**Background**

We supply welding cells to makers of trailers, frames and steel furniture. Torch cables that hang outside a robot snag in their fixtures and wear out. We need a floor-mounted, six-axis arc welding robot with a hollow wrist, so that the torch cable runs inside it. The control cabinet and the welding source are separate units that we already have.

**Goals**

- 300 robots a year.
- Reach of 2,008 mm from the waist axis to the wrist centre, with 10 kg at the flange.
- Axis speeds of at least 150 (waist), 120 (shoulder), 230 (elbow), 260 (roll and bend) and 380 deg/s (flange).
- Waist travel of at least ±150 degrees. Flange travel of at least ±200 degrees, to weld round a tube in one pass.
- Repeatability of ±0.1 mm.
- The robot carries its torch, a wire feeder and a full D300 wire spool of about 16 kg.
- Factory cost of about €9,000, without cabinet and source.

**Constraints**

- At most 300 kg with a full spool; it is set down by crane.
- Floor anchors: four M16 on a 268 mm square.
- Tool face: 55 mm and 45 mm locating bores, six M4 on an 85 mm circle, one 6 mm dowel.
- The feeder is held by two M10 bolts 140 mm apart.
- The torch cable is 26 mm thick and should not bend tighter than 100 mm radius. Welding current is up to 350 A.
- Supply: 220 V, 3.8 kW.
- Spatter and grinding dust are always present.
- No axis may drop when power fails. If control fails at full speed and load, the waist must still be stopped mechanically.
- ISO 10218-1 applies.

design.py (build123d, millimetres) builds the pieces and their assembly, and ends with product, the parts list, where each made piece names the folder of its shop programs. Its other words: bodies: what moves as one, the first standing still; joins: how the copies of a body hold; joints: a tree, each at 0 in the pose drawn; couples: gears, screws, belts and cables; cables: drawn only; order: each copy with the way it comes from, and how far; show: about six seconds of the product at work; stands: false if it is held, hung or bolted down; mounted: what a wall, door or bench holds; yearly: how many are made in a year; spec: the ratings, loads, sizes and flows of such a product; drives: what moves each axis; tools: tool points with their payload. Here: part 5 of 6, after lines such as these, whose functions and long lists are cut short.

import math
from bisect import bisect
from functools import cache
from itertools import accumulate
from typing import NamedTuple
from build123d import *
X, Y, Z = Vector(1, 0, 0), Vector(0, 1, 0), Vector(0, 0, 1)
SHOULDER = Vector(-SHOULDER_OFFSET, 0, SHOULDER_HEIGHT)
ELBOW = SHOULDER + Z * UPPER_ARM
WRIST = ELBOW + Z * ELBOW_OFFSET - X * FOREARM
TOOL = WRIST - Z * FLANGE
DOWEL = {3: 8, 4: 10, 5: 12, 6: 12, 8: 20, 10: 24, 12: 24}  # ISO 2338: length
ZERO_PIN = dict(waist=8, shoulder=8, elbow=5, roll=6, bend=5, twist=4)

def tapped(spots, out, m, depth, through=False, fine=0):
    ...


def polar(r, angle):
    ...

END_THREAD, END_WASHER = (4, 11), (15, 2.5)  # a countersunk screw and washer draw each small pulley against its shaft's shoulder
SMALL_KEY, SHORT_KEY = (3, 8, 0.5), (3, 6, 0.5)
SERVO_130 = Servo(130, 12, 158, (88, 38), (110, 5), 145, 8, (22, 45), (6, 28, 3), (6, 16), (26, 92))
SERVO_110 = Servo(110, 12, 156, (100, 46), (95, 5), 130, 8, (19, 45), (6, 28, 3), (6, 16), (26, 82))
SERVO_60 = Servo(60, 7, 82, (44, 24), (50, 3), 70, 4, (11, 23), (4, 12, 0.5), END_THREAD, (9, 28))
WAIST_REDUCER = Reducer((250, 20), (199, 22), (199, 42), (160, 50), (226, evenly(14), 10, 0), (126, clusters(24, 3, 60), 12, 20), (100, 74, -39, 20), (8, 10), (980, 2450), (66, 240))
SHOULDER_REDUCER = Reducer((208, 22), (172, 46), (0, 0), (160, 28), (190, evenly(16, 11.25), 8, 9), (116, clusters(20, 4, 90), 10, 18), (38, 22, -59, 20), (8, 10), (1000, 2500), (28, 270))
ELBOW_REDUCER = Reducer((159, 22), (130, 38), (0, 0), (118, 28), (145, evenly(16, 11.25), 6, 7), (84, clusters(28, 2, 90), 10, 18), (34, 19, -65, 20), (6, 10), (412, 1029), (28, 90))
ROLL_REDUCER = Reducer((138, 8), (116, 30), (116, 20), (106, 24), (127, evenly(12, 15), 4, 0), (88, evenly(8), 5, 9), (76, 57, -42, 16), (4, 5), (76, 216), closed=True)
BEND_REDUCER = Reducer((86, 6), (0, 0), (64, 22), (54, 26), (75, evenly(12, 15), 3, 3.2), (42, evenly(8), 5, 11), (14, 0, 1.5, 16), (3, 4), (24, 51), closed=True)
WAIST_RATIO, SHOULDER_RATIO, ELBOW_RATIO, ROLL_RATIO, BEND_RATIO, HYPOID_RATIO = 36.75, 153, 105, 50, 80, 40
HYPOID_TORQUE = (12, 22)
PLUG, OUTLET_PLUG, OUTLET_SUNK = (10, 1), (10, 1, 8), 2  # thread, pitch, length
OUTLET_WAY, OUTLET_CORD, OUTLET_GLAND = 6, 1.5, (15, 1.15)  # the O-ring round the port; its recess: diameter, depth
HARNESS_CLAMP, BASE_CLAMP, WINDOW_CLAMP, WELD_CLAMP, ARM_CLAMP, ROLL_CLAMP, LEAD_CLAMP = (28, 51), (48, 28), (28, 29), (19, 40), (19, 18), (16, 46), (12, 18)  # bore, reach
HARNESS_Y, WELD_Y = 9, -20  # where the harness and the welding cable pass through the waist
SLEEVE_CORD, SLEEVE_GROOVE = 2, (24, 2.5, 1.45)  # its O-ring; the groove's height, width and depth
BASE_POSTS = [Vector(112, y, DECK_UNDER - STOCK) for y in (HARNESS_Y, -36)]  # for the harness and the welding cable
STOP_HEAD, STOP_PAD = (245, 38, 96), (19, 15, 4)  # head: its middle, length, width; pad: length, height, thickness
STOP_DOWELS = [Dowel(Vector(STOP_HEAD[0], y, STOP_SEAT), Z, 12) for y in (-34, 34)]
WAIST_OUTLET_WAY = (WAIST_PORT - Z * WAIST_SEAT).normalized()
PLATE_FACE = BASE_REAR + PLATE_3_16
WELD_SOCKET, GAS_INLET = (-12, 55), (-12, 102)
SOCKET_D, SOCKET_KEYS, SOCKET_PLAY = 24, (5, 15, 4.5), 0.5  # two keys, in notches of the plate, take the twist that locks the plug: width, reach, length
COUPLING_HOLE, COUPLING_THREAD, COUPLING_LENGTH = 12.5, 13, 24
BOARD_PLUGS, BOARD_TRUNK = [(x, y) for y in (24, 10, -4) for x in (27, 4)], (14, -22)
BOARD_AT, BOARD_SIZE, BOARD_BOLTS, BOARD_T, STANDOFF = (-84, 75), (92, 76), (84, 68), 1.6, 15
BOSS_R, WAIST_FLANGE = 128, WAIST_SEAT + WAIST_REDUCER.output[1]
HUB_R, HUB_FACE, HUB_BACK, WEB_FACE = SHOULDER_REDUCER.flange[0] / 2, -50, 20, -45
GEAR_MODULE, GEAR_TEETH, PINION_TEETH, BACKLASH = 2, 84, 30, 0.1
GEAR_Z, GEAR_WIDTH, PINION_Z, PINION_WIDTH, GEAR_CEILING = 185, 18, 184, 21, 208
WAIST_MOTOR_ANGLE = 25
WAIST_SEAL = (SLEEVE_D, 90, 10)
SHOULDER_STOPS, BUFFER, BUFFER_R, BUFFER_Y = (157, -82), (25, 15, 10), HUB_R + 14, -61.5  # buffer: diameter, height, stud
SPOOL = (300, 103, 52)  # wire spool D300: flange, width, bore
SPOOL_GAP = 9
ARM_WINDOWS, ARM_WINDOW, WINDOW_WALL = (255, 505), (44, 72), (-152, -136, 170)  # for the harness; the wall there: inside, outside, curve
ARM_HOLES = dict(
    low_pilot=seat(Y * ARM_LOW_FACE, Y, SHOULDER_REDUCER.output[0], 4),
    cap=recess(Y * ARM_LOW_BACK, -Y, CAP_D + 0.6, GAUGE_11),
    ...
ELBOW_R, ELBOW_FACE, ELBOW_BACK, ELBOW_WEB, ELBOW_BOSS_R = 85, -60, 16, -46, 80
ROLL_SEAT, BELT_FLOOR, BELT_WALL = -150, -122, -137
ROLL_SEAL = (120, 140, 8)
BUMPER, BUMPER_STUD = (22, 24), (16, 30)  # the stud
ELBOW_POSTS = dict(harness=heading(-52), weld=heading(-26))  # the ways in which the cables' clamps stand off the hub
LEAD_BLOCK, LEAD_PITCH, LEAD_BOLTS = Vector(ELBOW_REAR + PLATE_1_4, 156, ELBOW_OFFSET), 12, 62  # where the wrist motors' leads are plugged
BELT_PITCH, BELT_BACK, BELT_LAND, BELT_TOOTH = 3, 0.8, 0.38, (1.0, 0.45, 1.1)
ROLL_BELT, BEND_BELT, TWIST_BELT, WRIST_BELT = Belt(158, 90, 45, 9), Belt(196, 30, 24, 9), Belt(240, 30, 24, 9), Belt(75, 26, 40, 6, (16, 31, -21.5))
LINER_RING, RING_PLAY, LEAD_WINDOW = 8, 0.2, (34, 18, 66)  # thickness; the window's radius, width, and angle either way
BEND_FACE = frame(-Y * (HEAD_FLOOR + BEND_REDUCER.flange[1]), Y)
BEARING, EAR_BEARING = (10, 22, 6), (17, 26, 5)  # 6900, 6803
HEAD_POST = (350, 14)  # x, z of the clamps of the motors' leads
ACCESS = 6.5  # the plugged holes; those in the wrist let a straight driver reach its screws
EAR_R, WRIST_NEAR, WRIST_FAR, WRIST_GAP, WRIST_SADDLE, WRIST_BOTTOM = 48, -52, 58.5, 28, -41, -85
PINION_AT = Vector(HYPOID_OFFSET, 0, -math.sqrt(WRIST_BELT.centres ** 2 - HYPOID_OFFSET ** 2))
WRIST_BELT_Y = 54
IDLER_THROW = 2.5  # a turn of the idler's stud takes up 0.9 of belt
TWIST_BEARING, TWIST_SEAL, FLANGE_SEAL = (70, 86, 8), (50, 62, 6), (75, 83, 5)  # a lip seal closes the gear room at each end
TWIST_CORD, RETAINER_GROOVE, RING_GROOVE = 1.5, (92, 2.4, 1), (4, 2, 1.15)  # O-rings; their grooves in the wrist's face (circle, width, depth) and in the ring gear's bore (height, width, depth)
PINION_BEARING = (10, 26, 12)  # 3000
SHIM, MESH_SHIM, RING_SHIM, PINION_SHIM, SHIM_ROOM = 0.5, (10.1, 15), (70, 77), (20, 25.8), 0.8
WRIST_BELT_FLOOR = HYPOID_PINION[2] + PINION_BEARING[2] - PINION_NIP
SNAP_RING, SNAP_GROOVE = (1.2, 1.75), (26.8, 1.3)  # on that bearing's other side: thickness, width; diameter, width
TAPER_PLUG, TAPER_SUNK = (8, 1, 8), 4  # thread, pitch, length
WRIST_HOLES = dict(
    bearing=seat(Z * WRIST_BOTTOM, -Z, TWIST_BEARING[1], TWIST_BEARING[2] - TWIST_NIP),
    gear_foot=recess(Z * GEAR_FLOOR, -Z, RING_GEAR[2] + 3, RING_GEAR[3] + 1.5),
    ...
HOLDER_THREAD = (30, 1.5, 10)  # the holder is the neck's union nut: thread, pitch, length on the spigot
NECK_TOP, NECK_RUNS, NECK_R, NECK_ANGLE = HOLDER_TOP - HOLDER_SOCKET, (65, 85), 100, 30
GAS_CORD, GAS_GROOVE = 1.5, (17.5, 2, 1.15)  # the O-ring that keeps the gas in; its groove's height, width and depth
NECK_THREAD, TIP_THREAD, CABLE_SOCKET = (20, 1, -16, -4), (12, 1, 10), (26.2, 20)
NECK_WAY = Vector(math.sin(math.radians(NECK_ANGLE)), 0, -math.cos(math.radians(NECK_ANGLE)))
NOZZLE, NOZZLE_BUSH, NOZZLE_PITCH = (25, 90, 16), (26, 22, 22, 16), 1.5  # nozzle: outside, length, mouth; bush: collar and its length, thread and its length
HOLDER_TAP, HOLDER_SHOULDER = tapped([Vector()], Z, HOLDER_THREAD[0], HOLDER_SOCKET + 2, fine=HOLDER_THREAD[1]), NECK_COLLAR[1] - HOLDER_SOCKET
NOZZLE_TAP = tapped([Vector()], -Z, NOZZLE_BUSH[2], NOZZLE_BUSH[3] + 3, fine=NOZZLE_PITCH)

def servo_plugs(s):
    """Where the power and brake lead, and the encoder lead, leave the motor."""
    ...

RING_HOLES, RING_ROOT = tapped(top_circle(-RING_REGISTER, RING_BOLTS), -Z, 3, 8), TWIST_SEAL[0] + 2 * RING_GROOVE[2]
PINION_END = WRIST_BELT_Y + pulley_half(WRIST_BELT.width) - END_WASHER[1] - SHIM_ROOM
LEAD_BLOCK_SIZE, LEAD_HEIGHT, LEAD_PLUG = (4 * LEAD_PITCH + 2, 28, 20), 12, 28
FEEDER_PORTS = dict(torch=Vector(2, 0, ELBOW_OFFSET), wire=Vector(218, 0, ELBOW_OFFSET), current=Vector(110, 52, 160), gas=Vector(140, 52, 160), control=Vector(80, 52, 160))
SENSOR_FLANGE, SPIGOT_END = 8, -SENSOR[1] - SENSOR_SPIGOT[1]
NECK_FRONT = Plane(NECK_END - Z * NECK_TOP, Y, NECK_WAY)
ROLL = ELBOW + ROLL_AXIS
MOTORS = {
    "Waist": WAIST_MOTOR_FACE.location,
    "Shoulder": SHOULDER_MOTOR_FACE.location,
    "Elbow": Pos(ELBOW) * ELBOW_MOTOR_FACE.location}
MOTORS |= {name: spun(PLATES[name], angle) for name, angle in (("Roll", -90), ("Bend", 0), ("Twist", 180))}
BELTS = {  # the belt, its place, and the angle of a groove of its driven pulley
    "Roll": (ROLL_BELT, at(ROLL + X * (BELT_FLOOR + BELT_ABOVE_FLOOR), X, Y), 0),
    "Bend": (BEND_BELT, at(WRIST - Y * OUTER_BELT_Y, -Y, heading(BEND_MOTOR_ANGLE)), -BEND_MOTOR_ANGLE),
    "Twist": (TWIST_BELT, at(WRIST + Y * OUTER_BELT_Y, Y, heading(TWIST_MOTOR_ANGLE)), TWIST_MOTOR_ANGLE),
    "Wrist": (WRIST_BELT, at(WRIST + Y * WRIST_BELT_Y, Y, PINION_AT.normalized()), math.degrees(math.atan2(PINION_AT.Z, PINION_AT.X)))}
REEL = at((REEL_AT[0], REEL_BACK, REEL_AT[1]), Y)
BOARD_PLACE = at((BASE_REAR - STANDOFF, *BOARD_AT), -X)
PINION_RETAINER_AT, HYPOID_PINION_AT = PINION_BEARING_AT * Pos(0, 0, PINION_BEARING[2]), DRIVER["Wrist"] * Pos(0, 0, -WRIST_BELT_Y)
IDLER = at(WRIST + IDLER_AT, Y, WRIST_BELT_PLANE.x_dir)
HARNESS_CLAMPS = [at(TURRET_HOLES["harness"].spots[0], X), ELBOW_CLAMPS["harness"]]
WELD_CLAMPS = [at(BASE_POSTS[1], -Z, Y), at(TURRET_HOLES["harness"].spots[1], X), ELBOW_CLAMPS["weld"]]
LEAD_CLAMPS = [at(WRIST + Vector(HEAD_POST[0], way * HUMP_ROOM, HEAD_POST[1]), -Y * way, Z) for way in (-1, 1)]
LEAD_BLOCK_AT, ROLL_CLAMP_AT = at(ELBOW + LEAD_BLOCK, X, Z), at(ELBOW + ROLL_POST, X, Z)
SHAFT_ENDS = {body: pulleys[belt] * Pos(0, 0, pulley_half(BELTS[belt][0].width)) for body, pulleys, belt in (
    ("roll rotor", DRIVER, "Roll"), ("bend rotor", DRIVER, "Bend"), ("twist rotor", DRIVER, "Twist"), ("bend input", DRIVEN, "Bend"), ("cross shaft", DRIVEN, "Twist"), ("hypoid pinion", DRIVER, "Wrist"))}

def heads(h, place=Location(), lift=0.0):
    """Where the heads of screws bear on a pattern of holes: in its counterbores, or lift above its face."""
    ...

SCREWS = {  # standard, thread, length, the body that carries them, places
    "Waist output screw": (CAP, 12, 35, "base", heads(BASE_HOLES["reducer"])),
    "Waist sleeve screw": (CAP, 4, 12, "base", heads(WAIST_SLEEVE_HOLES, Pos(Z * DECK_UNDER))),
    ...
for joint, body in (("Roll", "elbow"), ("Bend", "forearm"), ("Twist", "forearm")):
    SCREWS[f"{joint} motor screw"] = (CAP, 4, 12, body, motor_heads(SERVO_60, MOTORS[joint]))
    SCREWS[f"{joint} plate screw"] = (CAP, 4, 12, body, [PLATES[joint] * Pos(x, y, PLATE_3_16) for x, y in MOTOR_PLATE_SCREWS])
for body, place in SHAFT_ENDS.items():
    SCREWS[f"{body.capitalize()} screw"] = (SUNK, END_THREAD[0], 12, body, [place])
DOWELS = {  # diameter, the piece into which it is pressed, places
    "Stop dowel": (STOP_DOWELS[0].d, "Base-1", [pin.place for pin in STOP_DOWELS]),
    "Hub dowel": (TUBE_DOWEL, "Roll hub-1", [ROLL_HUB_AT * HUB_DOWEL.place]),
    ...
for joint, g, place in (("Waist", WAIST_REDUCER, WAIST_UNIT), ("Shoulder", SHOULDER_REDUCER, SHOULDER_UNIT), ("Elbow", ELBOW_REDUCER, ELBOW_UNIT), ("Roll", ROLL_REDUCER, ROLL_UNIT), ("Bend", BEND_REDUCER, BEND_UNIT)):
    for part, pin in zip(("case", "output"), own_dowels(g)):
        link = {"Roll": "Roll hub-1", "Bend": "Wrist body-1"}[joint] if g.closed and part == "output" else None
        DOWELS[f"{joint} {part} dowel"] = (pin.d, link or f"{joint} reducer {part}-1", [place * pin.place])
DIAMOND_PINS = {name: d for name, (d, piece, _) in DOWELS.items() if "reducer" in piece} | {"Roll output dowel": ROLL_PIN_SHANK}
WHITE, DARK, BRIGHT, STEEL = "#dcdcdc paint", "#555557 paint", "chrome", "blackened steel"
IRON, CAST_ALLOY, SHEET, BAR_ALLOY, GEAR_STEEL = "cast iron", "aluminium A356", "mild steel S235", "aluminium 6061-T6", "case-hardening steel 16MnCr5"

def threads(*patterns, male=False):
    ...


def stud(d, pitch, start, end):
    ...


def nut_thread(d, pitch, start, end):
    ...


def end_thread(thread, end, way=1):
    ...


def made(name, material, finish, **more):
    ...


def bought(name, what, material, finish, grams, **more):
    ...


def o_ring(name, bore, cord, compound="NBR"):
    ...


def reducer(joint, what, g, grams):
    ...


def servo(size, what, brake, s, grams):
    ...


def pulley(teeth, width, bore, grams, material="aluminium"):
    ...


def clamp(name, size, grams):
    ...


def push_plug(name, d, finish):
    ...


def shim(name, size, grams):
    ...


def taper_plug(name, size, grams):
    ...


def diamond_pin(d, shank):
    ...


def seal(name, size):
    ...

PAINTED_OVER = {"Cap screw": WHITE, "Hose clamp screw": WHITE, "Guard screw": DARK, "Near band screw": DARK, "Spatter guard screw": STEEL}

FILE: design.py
HYPOID, TWIST_RACE, SPOOL_HUB = "hollow hypoid reducer gear set {}:1, lapped, {} N m rated and {} N m to start and stop".format(HYPOID_RATIO, *HYPOID_TORQUE), "sealed slim crossed roller bearing {} x {} x {}".format(*TWIST_BEARING), "wire spool hub with friction brake, for D300 spools"
PINION_RACE, IDLER_UNIT = "double-row angular contact ball bearing 3000-2RS, {} x {} x {}".format(*PINION_BEARING), f"needle roller idler {WRIST_BELT.idler[0]} on an eccentric stud M6"
EAR_RACE = "deep groove ball bearing 6803-2RS, clearance C3, {} x {} x {}".format(*EAR_BEARING)  # both its rings are pressed, which takes up the extra clearance
PARALLEL_KEY = "parallel key DIN 6885 A {0} x {0} x {1}"
SENSOR_UNIT = "torch mount with collision sensor, normally closed 24 V contact, insulated cable socket and keyed cone seat"
NECK_UNIT = f"robot torch neck, {NECK_ANGLE} degrees, 350 A, air-cooled, keyed, with insulated outer tube and liner for 1.2 mm wire"
PIECES = (
    made("Base", IRON, WHITE) | made("Connector plate", SHEET, WHITE) | made("Battery hatch", SHEET, WHITE) | made("Battery board", "FR4", "green plastic") | made("Waist sleeve", "steel C45", "steel")
    | made("Waist stop", "structural steel S355", DARK) | made("Turret", IRON, WHITE) | made("Centre gear", GEAR_STEEL, "steel") | made("Waist pinion", GEAR_STEEL, "steel")
    | made("Guard plate", SHEET, DARK) | made("Guard band", SHEET, DARK) | made("Reel bracket", SHEET, DARK)
    | made("Upper arm", "ductile iron", WHITE) | made("Shoulder cap", "aluminium 5052-H32", WHITE) | made("Hose clamp", BAR_ALLOY, WHITE)
    | made("Elbow housing", CAST_ALLOY, WHITE) | made("Rear plate", "aluminium 5052-H32", WHITE) | made("Roll sleeve", "acetal (POM)", "white plastic") | made("Motor plate", SHEET, "zinc steel") | made("Feeder bracket", SHEET, DARK)
    | made("Feeder insulator", "phenolic laminate", "black plastic") | made("Pinion retainer", "stainless steel 304", "stainless steel")
    | made("Roll hub", BAR_ALLOY, WHITE) | made("Rear tube", CAST_ALLOY, WHITE) | made("Front tube", CAST_ALLOY, WHITE) | made("Forearm head", CAST_ALLOY, WHITE)
    | made("Cable liner", "PA6", "black plastic") | made("Liner ring", "acetal (POM)", "white plastic") | made("Spatter guard", SHEET, "black paint")
    | made("Near cover", CAST_ALLOY, WHITE) | made("Far cover", CAST_ALLOY, WHITE) | made("Bearing seat", "steel C45", STEEL) | made("Cross shaft", "alloy steel 42CrMo4", "steel")
    | made("Wrist body", CAST_ALLOY, WHITE) | made("Wrist lid", "aluminium 5052-H32", WHITE) | made("Belt hatch", "aluminium 5052-H32", WHITE) | made("Bearing retainer", "stainless steel 304", "stainless steel") | made("Tool flange", "alloy steel 42CrMo4", BRIGHT)
    | made("Insulator", "phenolic laminate", "light grey plastic") | made("Torch holder", "brass C360", BRIGHT, threads=threads(HOLDER_TAP)) | made("Gas nozzle", "copper", BRIGHT, threads=threads(NOZZLE_TAP))
    | reducer("Waist", f"hollow cycloidal reducer, size 100C, {WAIST_RATIO}:1, with main bearings and seal", WAIST_REDUCER, (8300, 9000, 2200))
    | reducer("Shoulder", f"cycloidal reducer, size 100N, {SHOULDER_RATIO}:1, with main bearings and seal", SHOULDER_REDUCER, (5700, 7600, 600))
    | reducer("Elbow", f"cycloidal reducer, size 42N, {ELBOW_RATIO}:1, with main bearings and seal", ELBOW_REDUCER, (2700, 3200, 400))
    | reducer("Roll", f"large-bore strain wave reducer, size 32, {ROLL_RATIO}:1, with crossed roller bearing", ROLL_REDUCER, (1500, 750, 450))
    | reducer("Bend", f"flat strain wave reducer, size 20, {BEND_RATIO}:1, with crossed roller bearing", BEND_REDUCER, (400, 260, 20))
    | servo("2 kW", "220 V 2 kW, 7.7 N m, to 3500 rpm, 130 frame", 20, SERVO_130, (6700, 3000, 1500, 200)) | servo("1.5 kW", "220 V 1.5 kW, 5 N m, to 5000 rpm, 110 frame", 10, SERVO_110, (4500, 2100, 1000, 200))
    | servo("200 W", "220 V 200 W, 0.64 N m, to 6000 rpm, 60 frame", 1.3, SERVO_60, (750, 300, 170, 50))
    | pulley(90, 9, ROLL_REDUCER.shaft[1], 110) | pulley(45, 9, 11, 42) | pulley(30, 9, 10, 16) | pulley(24, 9, 11, 11) | pulley(40, 6, 10, 22) | pulley(26, 6, 10, 36, "steel")
    | bought("Cross shaft key", PARALLEL_KEY.format(*SMALL_KEY), "steel", "steel", 0.5) | bought("Pinion key", PARALLEL_KEY.format(*SHORT_KEY), "steel", "steel", 0.4) | bought("End washer", "countersunk shaft end washer M4, 15 x 2.5", "steel", STEEL, 3)
    | bought("Idler stud", IDLER_UNIT, "steel", "steel", 11, threads=threads(tapped([Vector(IDLER_THROW, 0, WRIST_GAP - WRIST_BELT_Y + 2)], Z, 6, 10), male=True)) | bought("Idler roller", IDLER_UNIT, "steel", "steel", 9)
    | {f"{name} belt": {"bought": f"timing belt HTD {belt.teeth * BELT_PITCH}-3M-{belt.width}", "material": "rubber CR", "finish": "black rubber", "flexible": True} for name, (belt, *_) in BELTS.items()}
    | seal("Waist seal", WAIST_SEAL) | seal("Roll seal", ROLL_SEAL) | seal("Twist seal", TWIST_SEAL) | seal("Flange seal", FLANGE_SEAL)
    | bought("Hypoid pinion", HYPOID, "steel", "steel", 32, threads=end_thread(END_THREAD, PINION_END)) | bought("Hypoid ring gear", HYPOID, "steel", "steel", 220, threads=threads(RING_HOLES))
    | bought("Twist bearing inner ring", TWIST_RACE, "steel", "steel", 50) | bought("Twist bearing outer ring", TWIST_RACE, "steel", "steel", 50)
    | bought("Pinion bearing inner ring", PINION_RACE, "steel", "steel", 8) | bought("Pinion bearing outer ring", PINION_RACE, "steel", "steel", 18)
    | shim("Pinion", PINION_SHIM, 0.8) | shim("Mesh", MESH_SHIM, 0.4) | shim("Ring gear", RING_SHIM, 3)
    | bought("Snap ring", "flat-wire snap ring for a 26 bore, SB 26, {} x {}".format(*SNAP_RING), "spring steel", STEEL, 1.2)
    | o_ring("Sleeve", 67, SLEEVE_CORD) | o_ring("Neck", 12, GAS_CORD, "FKM") | o_ring("Outlet", 12, OUTLET_CORD) | o_ring("Retainer", 90, TWIST_CORD) | o_ring("Ring gear", 49, TWIST_CORD)
    | {f"Bearing {ring} ring": {"bought": "BEARING 6900"} for ring in ("inner", "outer")}
    | bought("Ear bearing inner ring", EAR_RACE, "steel", "steel", 3) | bought("Ear bearing outer ring", EAR_RACE, "steel", "steel", 5)
    | bought("End cap", "rubber-coated sealing cap 26 x 4", "rubber NBR", "black rubber", 3) | taper_plug("Taper", TAPER_PLUG, 2) | taper_plug("Outlet", OUTLET_PLUG, 3)
    | push_plug("Access", ACCESS, "black rubber") | push_plug("Tooling", ACCESS, "black rubber") | push_plug("Zero", ZERO_PIN["roll"], "white plastic")
    | bought("Edge bush", "cable edge bush for a 63.5 bore", "TPU", "black plastic", 6)
    | bought("Lead block", "panel block of four keyed, screened cable couplings, 8 poles each, 400 V 6 A, metal shells", "PA6", "black plastic", 90)
    | bought("Heavy connector", "heavy-duty bulkhead connector 16B, keyed, 40 pins and earth, 500 V 16 A", "aluminium", "grey paint", 260)
    | bought("Welding socket", "welding cable panel socket 70-95, 500 A, insulated, with two keys against turning", "brass", "black plastic", 110, threads=stud(SOCKET_D, 1.5, -SOCKET_KEYS[2], -18))
    | bought("Welding socket nut", "panel nut M24x1.5", "PA6", "black plastic", 4, threads=nut_thread(SOCKET_D, 1.5, 0, 8))
    | bought("Gas coupling", "bulkhead quick coupling M12x1 for 8 mm gas hose", "brass", "brass", 25, threads=stud(12, 1, 0, -COUPLING_THREAD))
    | bought("Wire guide", "insulating bulkhead coupling M12x1 for a wire conduit", "PA6", "black plastic", 8, threads=stud(12, 1, 0, -COUPLING_THREAD))
    | bought("Toothed washer", "toothed lock washer DIN 6798 A 5.3", "spring steel", "zinc steel", 0.3) | bought("Earth terminal", "bare crimp ring terminal M5, 1.5-2.5 mm2", "copper", "tin", 0.8) | bought("Grommet", "oval rubber grommet for a {} x {} opening".format(*ARM_WINDOW), "rubber EPDM", "black rubber", 16)
    | bought("Standoff", f"hexagon standoff M3 x {STANDOFF}, female both ends", "brass", "brass", 3, threads=nut_thread(3, 0.5, 0, STANDOFF))
    | bought("Pinion washer", "shaft end washer 6.4 x 30 x 4", "steel", STEEL, 21) | bought("Grease plug", "screw plug M10x1 with captive NBR sealing ring", "steel", "zinc steel", 7, threads=stud(*PLUG, 0, -8))
    | clamp("Harness", HARNESS_CLAMP, 50) | clamp("Base", BASE_CLAMP, 60) | clamp("Window", WINDOW_CLAMP, 40) | clamp("Weld", WELD_CLAMP, 38) | clamp("Arm", ARM_CLAMP, 30) | clamp("Roll", ROLL_CLAMP, 38) | clamp("Lead", LEAD_CLAMP, 24)
    | bought("Bumper", "stop pin of class 12.9 with a polyurethane sleeve {} x {} and an M16 stud".format(*BUMPER), "steel", "#444444 plastic", 90, threads=stud(BUMPER_STUD[0], 2, 0, -BUMPER_STUD[1]))
    | bought("Buffer", "polyurethane buffer {} x {} with an M6 stud".format(*BUFFER), "TPU", "#444444 plastic", 14, threads=stud(6, 1, 0, -BUFFER[2])) | bought("Stop pad", "polyurethane pad {} x {} x {}, 90 Shore A".format(*STOP_PAD), "TPU", "#444444 plastic", 1.4)
    | bought("Feeder bush", "flanged insulating bush for an M10 bolt", "PA6-GF30", "black plastic", 2)
    | bought("Spool hub spindle", SPOOL_HUB, "steel", "zinc steel", 450, threads=stud(16, 2, 0, -24)) | bought("Spool hub drum", SPOOL_HUB, "PA6", "black plastic", 190, threads=stud(50, 3, SPOOL_GAP + SPOOL[1] - 2, SPOOL_GAP + SPOOL[1] + 14))
    | bought("Spool nut", "spool hub nut M50x3", "PA6", "black plastic", 35, threads=nut_thread(50, 3, 0, 12)) | bought("Wire spool", "D300 spool of 1.2 mm welding wire", "PS", DARK, 15700, prop=True)
    | bought("Wire feeder", "four-roll robot wire feeder, 24 V 80 W, with gas valve and torch socket", "aluminium", DARK, 6200)
    | bought("Collision sensor", SENSOR_UNIT, "aluminium", BRIGHT, 700, threads=stud(*HOLDER_THREAD[:2], SPIGOT_END + HOLDER_THREAD[2], SPIGOT_END))
    | bought("Sensor sleeve", SENSOR_UNIT, "phenolic laminate", "black plastic", 18) | bought("Sensor core", SENSOR_UNIT, "brass", "brass", 170) | bought("Sensor boot", "rubber boot of the collision sensor", "rubber CR", "black rubber", 60)
    | bought("Torch neck", NECK_UNIT, "stainless steel", BRIGHT, 110, threads=threads(tapped([NECK_FRONT.origin + NECK_WAY * NECK_THREAD[3]], NECK_WAY, NECK_THREAD[0], NECK_THREAD[3] - NECK_THREAD[2], fine=NECK_THREAD[1]), male=True))
    | bought("Neck insulation", NECK_UNIT, "PTFE", "white plastic", 27) | bought("Wire liner", NECK_UNIT, "brass", "brass", 30)
    | bought("Neck conductor", NECK_UNIT, "copper", "copper", 215, threads=threads(tapped([NECK_FRONT.origin], NECK_WAY, TIP_THREAD[0], TIP_THREAD[2] + 2, fine=TIP_THREAD[1])))
    | bought("Nozzle bush", "threaded nozzle insulator for a 350 A torch, M20x1 and M22x1.5", "glass-mica laminate", "grey plastic", 14,
             threads=nut_thread(*NECK_THREAD[:2], -NOZZLE_BUSH[1], NECK_THREAD[3]) + stud(NOZZLE_BUSH[2], NOZZLE_PITCH, 0, NOZZLE_BUSH[3]))
    | bought("Contact tip", "contact tip 1.2 mm with gas diffuser M12x1", "copper", "copper", 60, threads=stud(*TIP_THREAD[:2], 0, -TIP_THREAD[2]))
    | {"Spindle nut": {"bought": "ISO4032 M16"}, "Coupling nut": {"bought": "ISO4035 M12x1"}, "Feeder nut": {"bought": "ISO4032 M10"}, "Feeder washer": {"bought": "ISO7089 M10"}, "Idler nut": {"bought": "ISO4032 M6"}}
    | {name: diamond_pin(d, DIAMOND_PINS[name]) if name in DIAMOND_PINS else {"bought": f"ISO2338 {d}x{DOWEL[d]}"} for name, (d, *_) in DOWELS.items()}
    | {"Stop dowel": {"bought": f"dowel pin {STOP_DOWELS[0].d} x {DOWEL[STOP_DOWELS[0].d]}, hardened, m6", "material": "steel", "finish": "steel"}}
    | {name: {"bought": f"{standard} M{m}x{length}", "finish": PAINTED_OVER.get(name, "zinc steel")} for name, (standard, m, length, *_) in SCREWS.items()})


def one(*names):
    return [f"{name}-1" for name in names]


def some(name, *numbers):
    return [f"{name}-{n}" for n in numbers]


def all_of(*names):
    return [f"{name}-{k + 1}" for name in names for k in range(len((SCREWS | DOWELS)[name][-1]))]


SERVOS = {"Waist": ("2 kW", 1), "Shoulder": ("2 kW", 2), "Elbow": ("1.5 kW", 1), "Roll": ("200 W", 1), "Bend": ("200 W", 2), "Twist": ("200 W", 3)}


def motor(joint, *parts):
    size, n = SERVOS[joint]
    return [f"Servo {size} {part}-{n}" for part in parts or ("stator", "rotor", "brake", "encoder")]


def fixed_part(*joints):
    return [copy for joint in joints for copy in motor(joint, "stator", "brake", "encoder")]


def unit(joint):
    return one(*(f"{joint} reducer {part}" for part in ("case", "output", "input")))


ACCESS_PLUGS = some("Access plug", *range(1, len(WRIST_HOLES["access"].spots) + 1))
SENSOR_PARTS, NECK_PARTS = one("Collision sensor", "Sensor sleeve", "Sensor core"), one("Torch neck", "Neck insulation", "Neck conductor", "Wire liner")
BODIES = {
    "base": one("Base", "Connector plate", "Waist sleeve", "Sleeve O-ring", "Waist reducer output", "Base clamp", "Weld clamp", "Waist stop", "Toothed washer", "Earth terminal", "Outlet O-ring", "Outlet plug") + some("Stop pad", 1, 2) + some("Edge bush", 1, 2),
    "turret": one("Turret", "Waist reducer case", "Waist reducer O-ring", "Waist seal", "Guard plate", "Guard band", "Reel bracket", "Wire guide", "Spool hub spindle", "Spindle nut", "Harness clamp", "Shoulder reducer case", "Shoulder reducer O-ring")
    + some("Grease plug", 1, 2, 3, 4) + some("Coupling nut", 2) + some("Weld clamp", 2) + some("Servo 2 kW O-ring", 1, 2) + fixed_part("Waist", "Shoulder"),
    "centre gear": one("Centre gear", "Waist reducer input"),
    "waist rotor": one("Waist pinion", "Pinion washer") + motor("Waist", "rotor"),
    "spool": one("Spool hub drum", "Wire spool", "Spool nut"),
    "shoulder rotor": one("Shoulder reducer input") + motor("Shoulder", "rotor"),
    "upper arm": one("Upper arm", "Shoulder cap", "Hose clamp", "Shoulder reducer output", "Elbow reducer output") + some("Grommet", 1, 2) + some("Buffer", 1, 2) + some("Arm clamp", 1, 2)
    + some("Window clamp", 1, 2) + some("Toothed washer", 2) + some("Earth terminal", 2) + some("Outlet O-ring", 2, 3) + some("Outlet plug", 2, 3),
    "elbow": one("Elbow housing", "Elbow reducer case", "Elbow reducer O-ring", "Roll reducer case", "Roll reducer O-ring", "Roll seal", "Motor plate", "Roll belt", "Rear plate", "Roll sleeve", "Feeder bracket", "Feeder insulator", "Wire feeder", "Servo 1.5 kW O-ring", "Lead block", "Roll clamp", "Zero plug")
    + some("Grease plug", 5, 6) + some("Harness clamp", 2) + some("Weld clamp", 3) + some("Bumper", 1, 2) + some("Feeder bush", 1, 2) + some("Feeder washer", 1, 2, 3, 4) + some("Feeder nut", 1, 2) + fixed_part("Elbow", "Roll"),
    "elbow rotor": one("Elbow reducer input") + motor("Elbow", "rotor"),
    "roll input": one("Roll reducer input", "Pulley 90"),
    "roll rotor": one("Pulley 45") + motor("Roll", "rotor"),
    "forearm": one("Roll reducer output", "Roll hub", "Rear tube", "Front tube", "Forearm head", "Near cover", "Far cover", "Bend reducer case", "Bearing seat", "Bend belt", "Twist belt", "Cable liner", "Spatter guard")
    + some("Liner ring", 1, 2) + some("Motor plate", 2, 3) + some("Lead clamp", 1, 2) + some("Tooling plug", 1, 2) + some("Bearing outer ring", 1, 2) + fixed_part("Bend", "Twist"),
    "bend input": one("Bend reducer input", "Pulley 30"),
    "bend rotor": one("Pulley 24") + motor("Bend", "rotor"),
    "twist rotor": some("Pulley 24", 2) + motor("Twist", "rotor"),
    "wrist": one("Wrist body", "Bend reducer output", "Wrist lid", "Wrist belt", "Twist seal", "Twist bearing outer ring", "Bearing retainer", "Ear bearing outer ring", "End cap", "Pinion bearing outer ring", "Pinion shim", "Pinion retainer", "Idler stud", "Idler nut")
    + one("Belt hatch", "Snap ring", "Flange seal", "Retainer O-ring") + some("Taper plug", 1, 2) + ACCESS_PLUGS,
    "cross shaft": one("Cross shaft", "Pulley 26", "Ear bearing inner ring") + some("Cross shaft key", 1, 2) + some("Pulley 30", 2) + some("Bearing inner ring", 1, 2),
    "idler": one("Idler roller"),
    "hypoid pinion": one("Hypoid pinion", "Mesh shim", "Pinion key", "Pulley 40", "Pinion bearing inner ring"),

    "flange": one("Tool flange", "Hypoid ring gear", "Ring gear shim", "Ring gear O-ring", "Twist bearing inner ring", "Insulator", "Sensor boot", "Torch holder", "Neck O-ring", "Nozzle bush", "Contact tip", "Gas nozzle") + SENSOR_PARTS + NECK_PARTS}
END_WASHERS = {body: [f"End washer-{k + 1}"] for k, body in enumerate(SHAFT_ENDS)}
for body, washer in END_WASHERS.items():
    BODIES[body] += washer
for name, (*_, body, _) in SCREWS.items():
    BODIES[body] += all_of(name)
for name, (_, piece, _) in DOWELS.items():
    next(copies for copies in BODIES.values() if piece in copies).extend(all_of(name))


def hinge(name, on, moves, point, axis, travel=None, **more):
    return {"name": name, "type": "hinge", "on": on, "moves": moves, "at": list(point), "axis": list(axis), **({"range": list(travel)} if travel else {}), **more}


def rotor(joint, on, axis):
    return hinge(f"{joint.lower()} rotor", on, f"{joint.lower()} rotor", MOTORS[joint].position, axis)


# Ranges count from the pose as drawn, in which the flange faces straight down.
JOINTS = [
    hinge("waist", "base", "turret", Z * WAIST_FLANGE, Z, (-169, 169)),
    hinge("shoulder", "turret", "upper arm", SHOULDER + Y * HUB_FACE, -Y, (-80, 155)),
    hinge("elbow", "upper arm", "elbow", ELBOW + Y * ELBOW_FACE, Y, (-85, 170)),
    hinge("roll", "elbow", "forearm", ROLL + X * ROLL_SEAT, -X, (-150, 150)),
    hinge("bend", "forearm", "wrist", WRIST, Y, (-10, 195)),  # further down, the torch cable would bend too tightly
    hinge("twist", "wrist", "flange", TOOL, -Z, (-220, 220)),
    hinge("centre gear", "turret", "centre gear", Z * GEAR_Z, Z), rotor("Waist", "turret", Z), rotor("Shoulder", "turret", -Y), rotor("Elbow", "elbow", Y),
    hinge("roll input", "elbow", "roll input", ROLL + X * ROLL_SEAT, -X), rotor("Roll", "elbow", -X),
    hinge("bend input", "forearm", "bend input", WRIST + BEND_FACE.origin, Y), rotor("Bend", "forearm", Y),
    hinge("hypoid pinion", "wrist", "hypoid pinion", WRIST + PINION_AT + Y * WRIST_BELT_FLOOR, Y), hinge("cross shaft", "wrist", "cross shaft", WRIST + Y * WRIST_BELT_Y, Y), rotor("Twist", "forearm", Y),
    hinge("idler", "wrist", "idler", IDLER.position, Y), hinge("spool", "turret", "spool", REEL.position, Y, holds_by=one("Spool hub spindle", "Spool hub drum"))]


def geared(follows, joint, ratio):
    return {"follows": follows, "drive": joint.lower(), "ratio": ratio, "between": one(f"{joint} reducer input", f"{joint} reducer output"), "unit": True}


def belted(follows, drive, wheels, belt):
    return {"follows": follows, "drive": drive, "between": wheels, "belt": f"{belt} belt-1"}


COUPLES = [
    geared("centre gear", "Waist", WAIST_RATIO), {"follows": "waist rotor", "drive": "centre gear", "ratio": -GEAR_TEETH / PINION_TEETH, "between": one("Waist pinion", "Centre gear")},
    geared("shoulder rotor", "Shoulder", SHOULDER_RATIO), geared("elbow rotor", "Elbow", -ELBOW_RATIO),
    geared("roll input", "Roll", -ROLL_RATIO), belted("roll rotor", "roll input", one("Pulley 45", "Pulley 90"), "Roll"),
    geared("bend input", "Bend", -BEND_RATIO), belted("bend rotor", "bend input", one("Pulley 24", "Pulley 30"), "Bend"),
    {"follows": "hypoid pinion", "drive": "twist", "ratio": HYPOID_RATIO, "between": one("Hypoid pinion", "Hypoid ring gear"), "unit": True},
    # The cross shaft also turns with the bend, and the twist motor takes that out; the couple follows the twist alone
    belted("cross shaft", "hypoid pinion", one("Pulley 26", "Pulley 40"), "Wrist"), belted("twist rotor", "cross shaft", ["Pulley 24-2", "Pulley 30-2"], "Twist"),
    belted("idler", "hypoid pinion", one("Idler roller", "Pulley 40"), "Wrist") | {"crossed": True}]


def drive(joint, torque, ratio, efficiency, bears, speed, overload=2, **more):
    """From the motor's rated torque, N m; its driver limits it, running and at peak, to what the reducer bears."""
    rated, peak = (round(min(share * torque * ratio * efficiency, limit)) for share, limit in zip((1, overload), bears))
    return {"joint": joint.lower(), "by": motor(joint, "stator", "rotor"), "rated": rated, "peak": peak, "speed": speed, "brake": True, **more}


DRIVES = [
    drive("Waist", 7.7, WAIST_RATIO * GEAR_TEETH / PINION_TEETH, 0.85, WAIST_REDUCER.torque, 172), drive("Shoulder", 7.7, SHOULDER_RATIO, 0.85, SHOULDER_REDUCER.torque, 135),
    drive("Elbow", 5, ELBOW_RATIO, 0.85, ELBOW_REDUCER.torque, 259), drive("Roll", 0.64, ROLL_RATIO * ROLL_BELT.driven / ROLL_BELT.driver, 0.7, ROLL_REDUCER.torque, 294, 2.5),
    drive("Bend", 0.64, BEND_RATIO * BEND_BELT.driven / BEND_BELT.driver, 0.65, BEND_REDUCER.torque, 294),
    drive("Twist", 0.64, HYPOID_RATIO * WRIST_BELT.driver / WRIST_BELT.driven * TWIST_BELT.driven / TWIST_BELT.driver, 0.55, HYPOID_TORQUE, 427, **{"with": "bend"})]

JOINS = [
    ["Waist seal-1", "Turret-1", "press"], ["Roll seal-1", "Elbow housing-1", "press"], ["Twist seal-1", "Wrist body-1", "press"], ["Flange seal-1", "Bearing retainer-1", "press"], ["End cap-1", "Wrist body-1", "press"],
    *([copy, piece, "press"] for name, (_, piece, _) in DOWELS.items() for copy in all_of(name)),
    # The two outer rings that sit in the wrist's aluminium are set with retaining compound too, so that they don't creep when it is warm
    *([f"Bearing outer ring-{n}", "Bearing seat-1", "press"] for n in (1, 2)), ["Ear bearing outer ring-1", "Wrist body-1", "press"], ["Ear bearing inner ring-1", "Pulley 26-1", "press"],
    ["Pinion bearing outer ring-1", "Wrist body-1", "press"], ["Pinion bearing inner ring-1", "Hypoid pinion-1", "press"],
    *([copy, "Wrist body-1", "press"] for copy in ACCESS_PLUGS), *([f"Tooling plug-{n}", "Forearm head-1", "press"] for n in (1, 2)), ["Zero plug-1", "Elbow housing-1", "press"],
    *([f"Edge bush-{n}", "Waist sleeve-1", "press"] for n in (1, 2)), *([f"Stop pad-{n}", "Waist stop-1", "glue"] for n in (1, 2)),
    ["Sensor boot-1", "Collision sensor-1", "press"], ["Grommet-1", "Upper arm-1", "snap"], ["Grommet-2", "Upper arm-1", "snap"]]


def put(copies, way, travel=60, **more):
    return {"put": copies, "from": list(way), "travel": travel, **more}


def group(name, first, *steps):
    return {"group": name, "steps": [{"put": first}, *steps]}


def opened(*copies):
    return {"put": list(copies), "in_place": "opened"}


def wound(belt):
    # An endless belt is slipped over its pulleys while one of them is still loose
    return {"put": one(f"{belt} belt"), "in_place": "wound"}


def bearing(name, n=1):
    return [f"{name} {ring} ring-{n}" for ring in ("inner", "outer")]


def outward(*names):
    """One step for each screw or dowel, along its own axis."""
    return [put([copy], Plane(place).z_dir, 20) for name in names for copy, place in zip(all_of(name), (SCREWS | DOWELS)[name][-1])]


def along_path(copies, *moves):
    return {"put": copies, "path": [list(move) for move in moves]}


def drawn_up(wheel, body, out):
    """A keyed pulley with its end washer and screw."""
    return put([wheel], out), put(END_WASHERS[body], out), put(all_of(f"{body.capitalize()} screw"), out)


def beside_tube(name):
    """Each screw is brought in from the side, between the flanges, and then along its hole."""
    ways = [(Plane(place).z_dir * 30, (place.position - ROLL).project_to_plane(Plane.YZ)) for place in SCREWS[name][4]]
    return [along_path([copy], *way) for copy, way in zip(all_of(name), ways)]


def small_drive(joint, n, wheel, out):
    """A small motor with its plate and pulley, built on the bench."""
    return group(f"{joint.lower()} drive", motor(joint), put(some("Motor plate", n), out), put(all_of(f"{joint} motor screw"), -out, 130), *drawn_up(wheel, f"{joint.lower()} rotor", out))


def doweled(joint, *steps):
    pins = [name for name, (_, piece, _) in DOWELS.items() if piece in unit(joint)]
    return group(f"{joint.lower()} reducer", unit(joint), *outward(*pins), *steps)


def sealed(joint, *steps):
    return doweled(joint, opened(f"{joint} reducer O-ring-1"), *steps)


def sealed_motor(joint, *steps):
    return group(f"{joint.lower()} drive", motor(joint), opened(*motor(joint, "O-ring")), *steps)


# The harness is drawn in before the connector plate goes on, and is connected and clamped through the open foot; the wrist's motors are plugged before they go in; cables have no steps here
ORDER = [
    {"put": one("Base")}, put(one("Base clamp", "Weld clamp"), -Z), put(one("Toothed washer"), X, 80), put(one("Earth terminal"), X, 80), put(all_of("Earth screw"), X, 80), put(one("Outlet plug"), WAIST_OUTLET_WAY, 20),
    sealed("Waist", put(one("Outlet O-ring"), -Z, 20), put(one("Centre gear"), Z), put(all_of("Centre gear screw"), Z)),
    group("turret", one("Turret"), put(one("Waist seal"), -Z, 120), put(["@waist reducer"], -Z, 120), put(all_of("Waist case screw"), -Z)),
    group("waist stop", one("Waist stop"), put(some("Stop pad", 1), -Y, 20), put(some("Stop pad", 2), Y, 20)), *outward("Stop dowel"), put(["@waist stop"], Z), put(all_of("Waist stop screw"), Z),
    put(["@turret"], Z, 150), put(all_of("Waist output screw"), -Z, 120),
    group("sleeve", one("Waist sleeve"), opened("Sleeve O-ring-1"), put(some("Edge bush", 1), -Z), put(some("Edge bush", 2), Z)), put(["@sleeve"], -Z, 240), put(all_of("Waist sleeve screw"), -Z, 80),
    sealed_motor("Waist", put(one("Waist pinion"), -Z), put(one("Pinion washer"), -Z), put(all_of("Pinion screw"), -Z)),
    put(["@waist drive"], Z, 120), put(all_of("Waist motor screw"), Z, 220),
    put(some("Grease plug", 1, 2), Z, 20), put(some("Grease plug", 3, 4), Y, 20), put(some("Weld clamp", 2), X, 20), put(one("Harness clamp"), X, 20),
    sealed("Shoulder", put(some("Outlet O-ring", 2), -Y, 20)), put(["@shoulder reducer"], -Y, 120), put(all_of("Shoulder case screw"), -Y), sealed_motor("Shoulder"), put(["@shoulder drive"], Y, 80), put(all_of("Shoulder motor screw"), Y, 220),
    group("upper arm", one("Upper arm"), put(some("Buffer", 1), ARM_HOLES["front_buffer"].out, 20), put(some("Buffer", 2), ARM_HOLES["rear_buffer"].out, 20), put(some("Grommet", 1, 2), Y, 30), put(some("Arm clamp", 1, 2), Y, 20),
          put(some("Window clamp", 1, 2), Y, 20), put(some("Toothed washer", 2), Y, 20), put(some("Earth terminal", 2), Y, 20), put(all_of("Arm earth screw"), Y, 20), put(some("Outlet plug", 2, 3), -Y)),
    put(["@upper arm"], -Y), put(all_of("Shoulder output screw"), -Y), put(one("Shoulder cap"), -Y), put(all_of("Cap screw"), -Y), put(one("Hose clamp"), -Y), put(all_of("Hose clamp screw"), -Y),
    sealed("Elbow", put(some("Outlet O-ring", 3), -Y, 20)), sealed_motor("Elbow"), sealed("Roll"), small_drive("Roll", 1, "Pulley 45-1", X), group("roll hub", one("Roll hub"), *outward("Roll output dowel", "Hub dowel")),
    group("elbow", one("Elbow housing"), put(["@elbow reducer"], -Y, 120), put(all_of("Elbow case screw"), -Y), put(some("Bumper", 1, 2), -Y), put(some("Grease plug", 5), -Z), put(some("Grease plug", 6), X),
          put(some("Harness clamp", 2), ELBOW_POSTS["harness"], 20), put(some("Weld clamp", 3), ELBOW_POSTS["weld"], 20), put(all_of("Blanking screw"), X),
          put(["@elbow drive"], Y, 80), put(all_of("Elbow motor screw"), Y, 220), put(["@roll reducer"], -X, 160), put(all_of("Roll case screw"), -X, 120),
          put(one("Pulley 90"), X), put(all_of("Roll pulley screw"), X), put(["@roll drive"], X, 180), put(all_of("Roll plate screw"), X), wound("Roll"),
          along_path(one("Rear plate"), X * 10, Z * 220), put(all_of("Rear plate screw"), X), put(one("Roll sleeve"), X, 140), put(all_of("Roll sleeve screw"), X), put(one("Lead block"), X), put(all_of("Lead block screw"), X), put(one("Roll clamp"), X, 20),
          put(one("Roll seal"), -X), put(["@roll hub"], -X, 120), put(all_of("Roll hub screw"), -X, 120), put(one("Zero plug"), Z, 20)),
    put(["@elbow"], Y), put(all_of("Elbow output screw"), -Y, 80),
    group("liner", one("Cable liner"), put(one("Liner ring"), X, 30), put(one("Liner set screw"), -Z, 20)), put(["@liner"], -X, 30),
    group("rear tube", one("Rear tube"), *outward("Tube dowel")), put(["@rear tube"], -X, 580), *beside_tube("Rear flange screw"), put(one("Front tube"), -X, 410), *beside_tube("Middle flange screw"),
    put(some("Liner ring", 2), -X, 140), put(some("Liner set screw", 2), -Z, 20),
    group("hypoid pinion", one("Hypoid pinion"), put(one("Mesh shim"), Y), put(bearing("Pinion bearing"), Y), put(one("Pinion key"), Plane(HYPOID_PINION_AT).x_dir, 20)),
    group("retainer", one("Bearing retainer"), put(one("Flange seal"), -Z, 20)), group("ring gear", one("Hypoid ring gear"), opened("Ring gear O-ring-1")),
    group("flange", one("Tool flange"), put(["@retainer"], Z, 80), put(bearing("Twist bearing"), Z, 80), put(one("Ring gear shim"), Z, 80), put(["@ring gear"], Z, 80), put(all_of("Ring gear screw"), -Z), *outward("Tool dowel")),
    # The wrist is built, and its mesh and belt are set, on the bench: each pulley already runs in a bearing of the wrist's own
    group("wrist", one("Wrist body"), *outward("Bend output dowel"), put(one("Twist seal"), -Z), put(one("Pinion shim"), Y), put(["@hypoid pinion"], Y), put(one("Pinion retainer"), Y), put(all_of("Pinion retainer screw"), Y),
          put(one("Retainer O-ring"), -Z, 20), put(["@flange"], -Z, 80), put(all_of("Retainer screw"), -Z), put(bearing("Ear bearing"), -Y, 120), opened("Snap ring-1"), put(one("Pulley 26"), Y), put(one("End cap"), -Y, 100), *drawn_up("Pulley 40-1", "hypoid pinion", Y),
          put(one("Idler stud", "Idler roller"), Y), put(one("Idler nut"), -Y, 20), wound("Wrist"), put(one("Wrist lid"), Y), put(all_of("Lid screw"), Y), put(some("Taper plug", 1), X, 20), put(some("Taper plug", 2), Y, 20)),
    # The cross shaft goes in by itself, while its keyway is still in sight, and its bearing seat follows
    group("cross shaft", one("Cross shaft"), put(some("Cross shaft key", 1), X)), group("bearing seat", one("Bearing seat"), put(bearing("Bearing", 2), -Y), put(bearing("Bearing"), -Y)),
    doweled("Bend"), small_drive("Bend", 2, "Pulley 24-1", -Y), small_drive("Twist", 3, "Pulley 24-2", Y),
    group("head", one("Forearm head"), *(along_path(some("Lead clamp", n), Y * way * 30, -Z * HEAD_POST[1], X * 120) for n, way in ((1, 1), (2, -1))), *outward("Head dowel"),
          put(some("Tooling plug", 1), -Y, 20), put(some("Tooling plug", 2), Y, 20),
          put(["@wrist"], -X, 160), put(["@bend reducer"], -Y), put(all_of("Bend case screw"), -Y), *(along_path([copy], Y * 36, -X * 140) for copy in all_of("Bend output screw")), put(ACCESS_PLUGS, Y),
          put(["@cross shaft"], Y), put(["@bearing seat"], Y), put(all_of("Bearing seat screw"), Y), put(some("Cross shaft key", 2), X, 20), *drawn_up("Pulley 30-1", "bend input", -Y), *drawn_up("Pulley 30-2", "cross shaft", Y),
          put(one("Belt hatch"), -Z), put(all_of("Belt hatch screw"), Y), put(all_of("Gauge screw"), -X, 30)),
    put(["@head"], -X, 150), *beside_tube("Front flange screw"), along_path(one("Spatter guard"), -X * 140, -Z * 120), put(all_of("Spatter guard screw"), -Z),
    put(["@bend drive"], -Y, 180), put(all_of("Bend plate screw"), -Y), put(["@twist drive"], Y, 180), put(all_of("Twist plate screw"), Y), wound("Bend"), wound("Twist"),
    put(one("Near cover"), -Y), put(all_of("Near cover screw"), -Y), put(one("Far cover"), Y), put(all_of("Far cover screw"), Y),
    group("connector plate", one("Connector plate"), put(some("Heavy connector", 1, 2), X), put(all_of("Connector screw"), X), put(one("Welding socket"), X), put(one("Welding socket nut"), -X), put(one("Gas coupling"), X), put(one("Coupling nut"), -X),
          put(some("Standoff", 1, 2, 3, 4), -X), put(all_of("Standoff screw"), X), put(one("Battery board"), -X), put(all_of("Board screw"), -X)),
    put(["@connector plate"], X), put(all_of("Connector plate screw"), X), put(one("Battery hatch"), X, 20), put(all_of("Battery hatch screw"), X, 20),
    put(one("Reel bracket"), Y), put(all_of("Reel bracket screw"), Y), put(one("Guard plate"), -Y), put(all_of("Guard screw"), -Y), put(one("Guard band"), X, 120), put(all_of("Near band screw"), -Y), put(all_of("Far band screw"), Y),
    put(one("Wire guide"), Z), put(some("Coupling nut", 2), -Z, 25), put(one("Spool hub spindle", "Spool hub drum"), Y), put(one("Spindle nut"), -Y, 20), put(one("Wire spool"), Y, 140), put(one("Spool nut"), Y),
    put(one("Feeder bracket"), Z, 20), put(all_of("Feeder bracket screw"), Z, 30), put(one("Feeder insulator"), Z, 20), put(one("Wire feeder"), Z, 120), along_path(some("Feeder bush", 1, 2), Z * 12, Y * 60),
    along_path(some("Feeder washer", 3, 4), Z * 2, Y * 60), along_path(some("Feeder nut", 1, 2), Z * 2, Y * 60), put(some("Feeder washer", 1, 2), -Z, 30), put(all_of("Feeder bolt"), -Z, 36),
    group("insulator", one("Insulator"), *outward("Sensor dowel")), group("neck", NECK_PARTS, {"put": one("Torch holder"), "along": "Torch neck-1"}, opened("Neck O-ring-1")),
    put(["@insulator"], -Z, 80), put(all_of("Insulator screw"), -Z), put(SENSOR_PARTS, -Z), put(all_of("Sensor screw"), -Z, 80), put(one("Sensor boot"), -Z, 100), put(["@neck"], -Z, 120), *outward("Holder set screw"),
    put(one("Nozzle bush"), NECK_WAY, 80), put(one("Contact tip"), NECK_WAY, 80), put(one("Gas nozzle"), NECK_WAY, 120)]

# ---------------------------------------------------------------- electrics
# The control cabinet (220 V, 3.8 kVA) and the welding source are units of their own: their cables end at the base's rear plate.
# Rail            source                          feeds                                    by
# 310 V DC, 45 A  cabinet, through the contactors six servo drivers                        Heavy connector-1 (16 A a pin)
#                 waist, shoulder: 7.5 A, 15 A peak; elbow: 6 A, 12 A peak                 power cables of 10 mm, 4 x 1.5 + 2 x 0.5 mm2
#                 roll, bend, twist: 1.6 A, 4 A peak                                       power cables of 6 mm, 4 x 0.5 + 2 x 0.25 mm2; bend and twist by the Lead block
# 24 V DC, 4 A    cabinet's brake relay board     six brakes, 0.8 A or 0.3 A               the pair in each power cable
# 5 V DC, 1 A     the drivers' encoder inputs     six absolute encoders, RS-485            Heavy connector-2, trunk, Battery board, encoder cables of 5 mm
# 3.6 V           cell on the Battery board       the encoders' turn counters              the third pair of each encoder cable
# 24 V DC, 5 A    welding source                  feeder motor and gas valve               Heavy connector-2, control cable
# 24 V DC, 10 mA  cabinet's safety input          collision sensor, normally closed        control cable to the feeder, sensor lead
# 36 V, 350 A     welding source                  contact tip; back by the work's clamp    Welding socket, 95 mm2 cable, feeder, torch cable, the neck's conductor
# Earth           cabinet                         base, upper arm, each motor's frame      a wire of 1.5 mm2 to the earth screw of each; a core of each power cable
# Turret, elbow and forearm are earthed by the frames of the motors that are bolted to them, and no link through its bearings.
# Power and encoder cables are screened. Each screen has a pole of its own in the Lead block, and each encoder's one on the Battery board, whose FRAME planes join it to the trunk's and to the plate.
# The stop buttons on cabinet and pendant and the collision sensor open the contactors on two channels and drop the brakes.
# Feeder and torch are insulated from the robot. The welding cable gives off 25 W a metre, and has a way and clamps of its own beside the harness.
# Both are clamped in the base, on the turret, twice on the upper arm and on the elbow, and a loop before each end of the upper arm gives shoulder and elbow their range.
# Between the clamps at its two windows the harness lies still in the upper arm.
# The waist twists them over 0.5 m, between edge bushes; they are torsion cables, made for 360 degrees a metre.
def on(body, *points):
    return [(body, Vector(p)) for p in points]


def ring_of(place, size):
    return (place * Pos(0, 0, size[1])).position


TRUNK_Z, ELBOW_RING = BASE_POSTS[0].Z - BASE_CLAMP[1], ring_of(HARNESS_CLAMPS[1], HARNESS_CLAMP)
LOW_RING, HIGH_RING = (ring_of(place, WINDOW_CLAMP) for place in heads(ARM_HOLES["window_posts"], Pos(SHOULDER)))
TRUNK = (on("base", (150, HARNESS_Y, TRUNK_Z), (0, HARNESS_Y, TRUNK_Z)) + on("turret", (0, HARNESS_Y, 520), (78, 145, 560), (82, 150, 690))
         + on("upper arm", *(LOW_RING + Vector(0, y, z) for y, z in ((0, -70), (0, 41), (-64, 61))), *(HIGH_RING + Vector(0, y, z) for y, z in ((-64, -61), (0, -41), (0, 55))), (-130, -48, 1060))
         + on("elbow", (24, 48, 1074), (-94, -24, 890), ELBOW_RING - Y * 67, ELBOW_RING + Y * 40))
TRUNK_BEND, WELD_BEND, TORCH_BEND, TRUNK_PLUG = 45, 58, 100, (BOARD_PLACE * Pos(*BOARD_TRUNK, BOARD_T + 9)).position


def alongside(corners, off):
    """The corners of a cable that starts off to one side of a way, and keeps beside it."""
    points = [p for _, p in corners]
    ways, out = [(b - a).normalized() for a, b in zip(points, points[1:])], []
    for (body, p), before, after in zip(corners, ways[:1] + ways, ways + ways[-1:]):
        mitre = (before + after).normalized()
        out.append((body, p + off - before * (off.dot(mitre) / before.dot(mitre))))
        off -= mitre * (2 * off.dot(mitre))
    return out


def strand(r, angle, corners=len(TRUNK)):
    """One cable's corners along the trunk, at its place round the elbow's power cable."""
    return alongside(TRUNK, Vector(0, *polar(r, angle)))[:corners]


def rising(r, angle, z):
    """A strand that leaves the trunk in the turret."""
    y, x = polar(r, angle)
    return strand(r, angle, 2) + on("turret", (x, HARNESS_Y + y, z))


def cable(d, finish, corners, bend=0):
    """Straights, joined by arcs: of three and a half diameters, unless their radius is given."""
    points = [p for _, p in corners]
    legs = [b - a for a, b in zip(points, points[1:])]
    wanted = [0, *((bend or 3.5 * d) * math.tan(math.radians(a.get_angle(b)) / 2) for a, b in zip(legs, legs[1:])), 0]
    room = [0.98 * leg.length / max(first + second, 1) for leg, first, second in zip(legs, wanted, wanted[1:])]
    ways = [leg.normalized() for leg in legs]
    through = [[corners[0][0], list(points[0]), list(ways[0])]]
    for (body, p), want, before, after, a, b in zip(corners[1:], wanted[1:], room, room[1:], ways, ways[1:]):
        if want > 0.5:
            reach = want * min(1, before, after)
            through += [[body, list(p - a * reach), list(a)], [body, list(p + b * reach), list(b)]]
    return {"d": d, "finish": finish, "through": through + [[corners[-1][0], list(points[-1]), list(ways[-1])]]}


def plug(joint, encoder, heading, straight=26):
    """The last two corners of a lead, which ends in its motor's plug."""
    s = {"Waist": SERVO_130, "Shoulder": SERVO_130, "Elbow": SERVO_110}.get(joint, SERVO_60)
    size, body = s.plug[0] * (0.8 if encoder else 1), next(name for name, copies in BODIES.items() if motor(joint, "stator")[0] in copies)
    end = (MOTORS[joint] * Pos(servo_plugs(s)[encoder] - X * size / 2)).position - heading * size / 2
    return on(body, end - heading * straight, end)


def from_connector(y, z):
    x = PLATE_FACE - 16
    return on("base", (x, y, z), (x - 30, y, z))


def from_board(k):
    """Over the welding cable, and down beside it."""
    x, y, z = (BOARD_PLACE * Pos(*BOARD_PLUGS[k], BOARD_T + 7)).position
    return on("base", (x, y, z), (x - 22, y, z), (x - 28, -45, 76 + 6 * k), (182, 40 - 8 * k, 70 + 2 * k))


def at_block(k, side_y, *beyond):
    """A lead's corners from one of the block's sockets outward."""
    socket = (LEAD_BLOCK_AT * Pos((k - 1.5) * LEAD_PITCH, -side_y * LEAD_PLUG, LEAD_HEIGHT)).position
    return on("elbow", socket, *(socket + Vector(step) for step in beyond))


def to_block(k):
    return on("elbow", (-88, 62 + 8 * k, 1140), (-88, 62 + 8 * k, 1285)) + at_block(k, 1, (0, 24 + 8 * k, 0), (0, 24 + 8 * k, -95 - LEAD_PITCH * k))[::-1]


# The wrist motors' four leads lie in a braided sleeve, from the clamp on the rear plate through the roll sleeve, and on above the liner. The roll twists them over 0.7 m
ROLL_RING, ROLL_SIDES, BRAID_BEND = ring_of(ROLL_CLAMP_AT, ROLL_CLAMP), (-7, 16.5), 48  # where the torch cable and the leads lie in the roll sleeve
ABOVE_LINER, BRAID_BOW = Vector(0, *polar(LEAD_WINDOW[0], 30)), Vector(0, *polar(40, 135))  # the braid bows across the liner, which is its slack for the roll's range
BRAID = (on("elbow", ROLL_RING + Y * 28, (ROLL_RING.X, ROLL_SIDES[1], ROLL.Z), ROLL + Vector(-200, ROLL_SIDES[1], 0))
         + on("forearm", ROLL + ABOVE_LINER - X * 230, *(WRIST + aside + X * x for x, aside in ((810, ABOVE_LINER), (695, BRAID_BOW), (580, ABOVE_LINER), (560, ABOVE_LINER)))))


def to_wrist(k, joint, encoder, over):
    """From the block to its motor: along the braid, through the clamp beside the motor's plate, and over the liner at that height."""
    way, (x, z) = (1 if joint == "Twist" else -1), polar(4.65 if encoder else 3.05, -30 - 90 * k)
    ring, end = ring_of(LEAD_CLAMPS[way > 0], LEAD_CLAMP) + Y * (way * (-3.2 if encoder else 2.7)), plug(joint, encoder, Z)[1][1]
    crossing = [WRIST + Vector(500, 14, 36 - 7 * encoder), WRIST + Vector(450, -14, 36 - 7 * encoder)] if way < 0 else []
    return (at_block(k, -1, (0, -19, 0)) + alongside(BRAID, Vector(x, 0, z))
            + on("forearm", *crossing, ring + X * 45, ring - X * 12, (ring.X - 29 + 5 * encoder, ring.Y - way * 3, WRIST.Z + over), *((end.X, end.Y, WRIST.Z + over + up) for up in (0, 21)), end))


def to_feeder(port, below):
    end, below = ELBOW + FEEDER_PORTS[port], Vector(below)
    return on("elbow", below, (end.X, below.Y, end.Z), end)


BLACK = "black rubber"
WAIST_PLUG_WAY, WIRE_INLET = Vector(*polar(1, WAIST_MOTOR_ANGLE)), ELBOW + FEEDER_PORTS["wire"]
WELD_RINGS, ARM_RINGS = [ring_of(place, WELD_CLAMP) for place in WELD_CLAMPS], [ring_of(place, ARM_CLAMP) for place in heads(ARM_HOLES["posts"], Pos(SHOULDER))]
WELD_WAY = (on("base", (PLATE_FACE - 34, *WELD_SOCKET), (222, *WELD_SOCKET), WELD_RINGS[0] + X * 36, WELD_RINGS[0] - X * 18, (0, WELD_Y, WELD_RINGS[0].Z))
            + on("turret", (0, WELD_Y, 330), WELD_RINGS[1] - Z * 30, WELD_RINGS[1] + Z * 135, (92, 92, 590), (92, 92, 730)) + on("upper arm", ARM_RINGS[0] - Z * 70, ARM_RINGS[1] + Z * 70)
            + on("elbow", (28, 26, 910), (28, 26, 1036), WELD_RINGS[2] - Vector(0, 70, 120), WELD_RINGS[2] - Y * 70) + to_feeder("current", WELD_RINGS[2] + Y * 125))
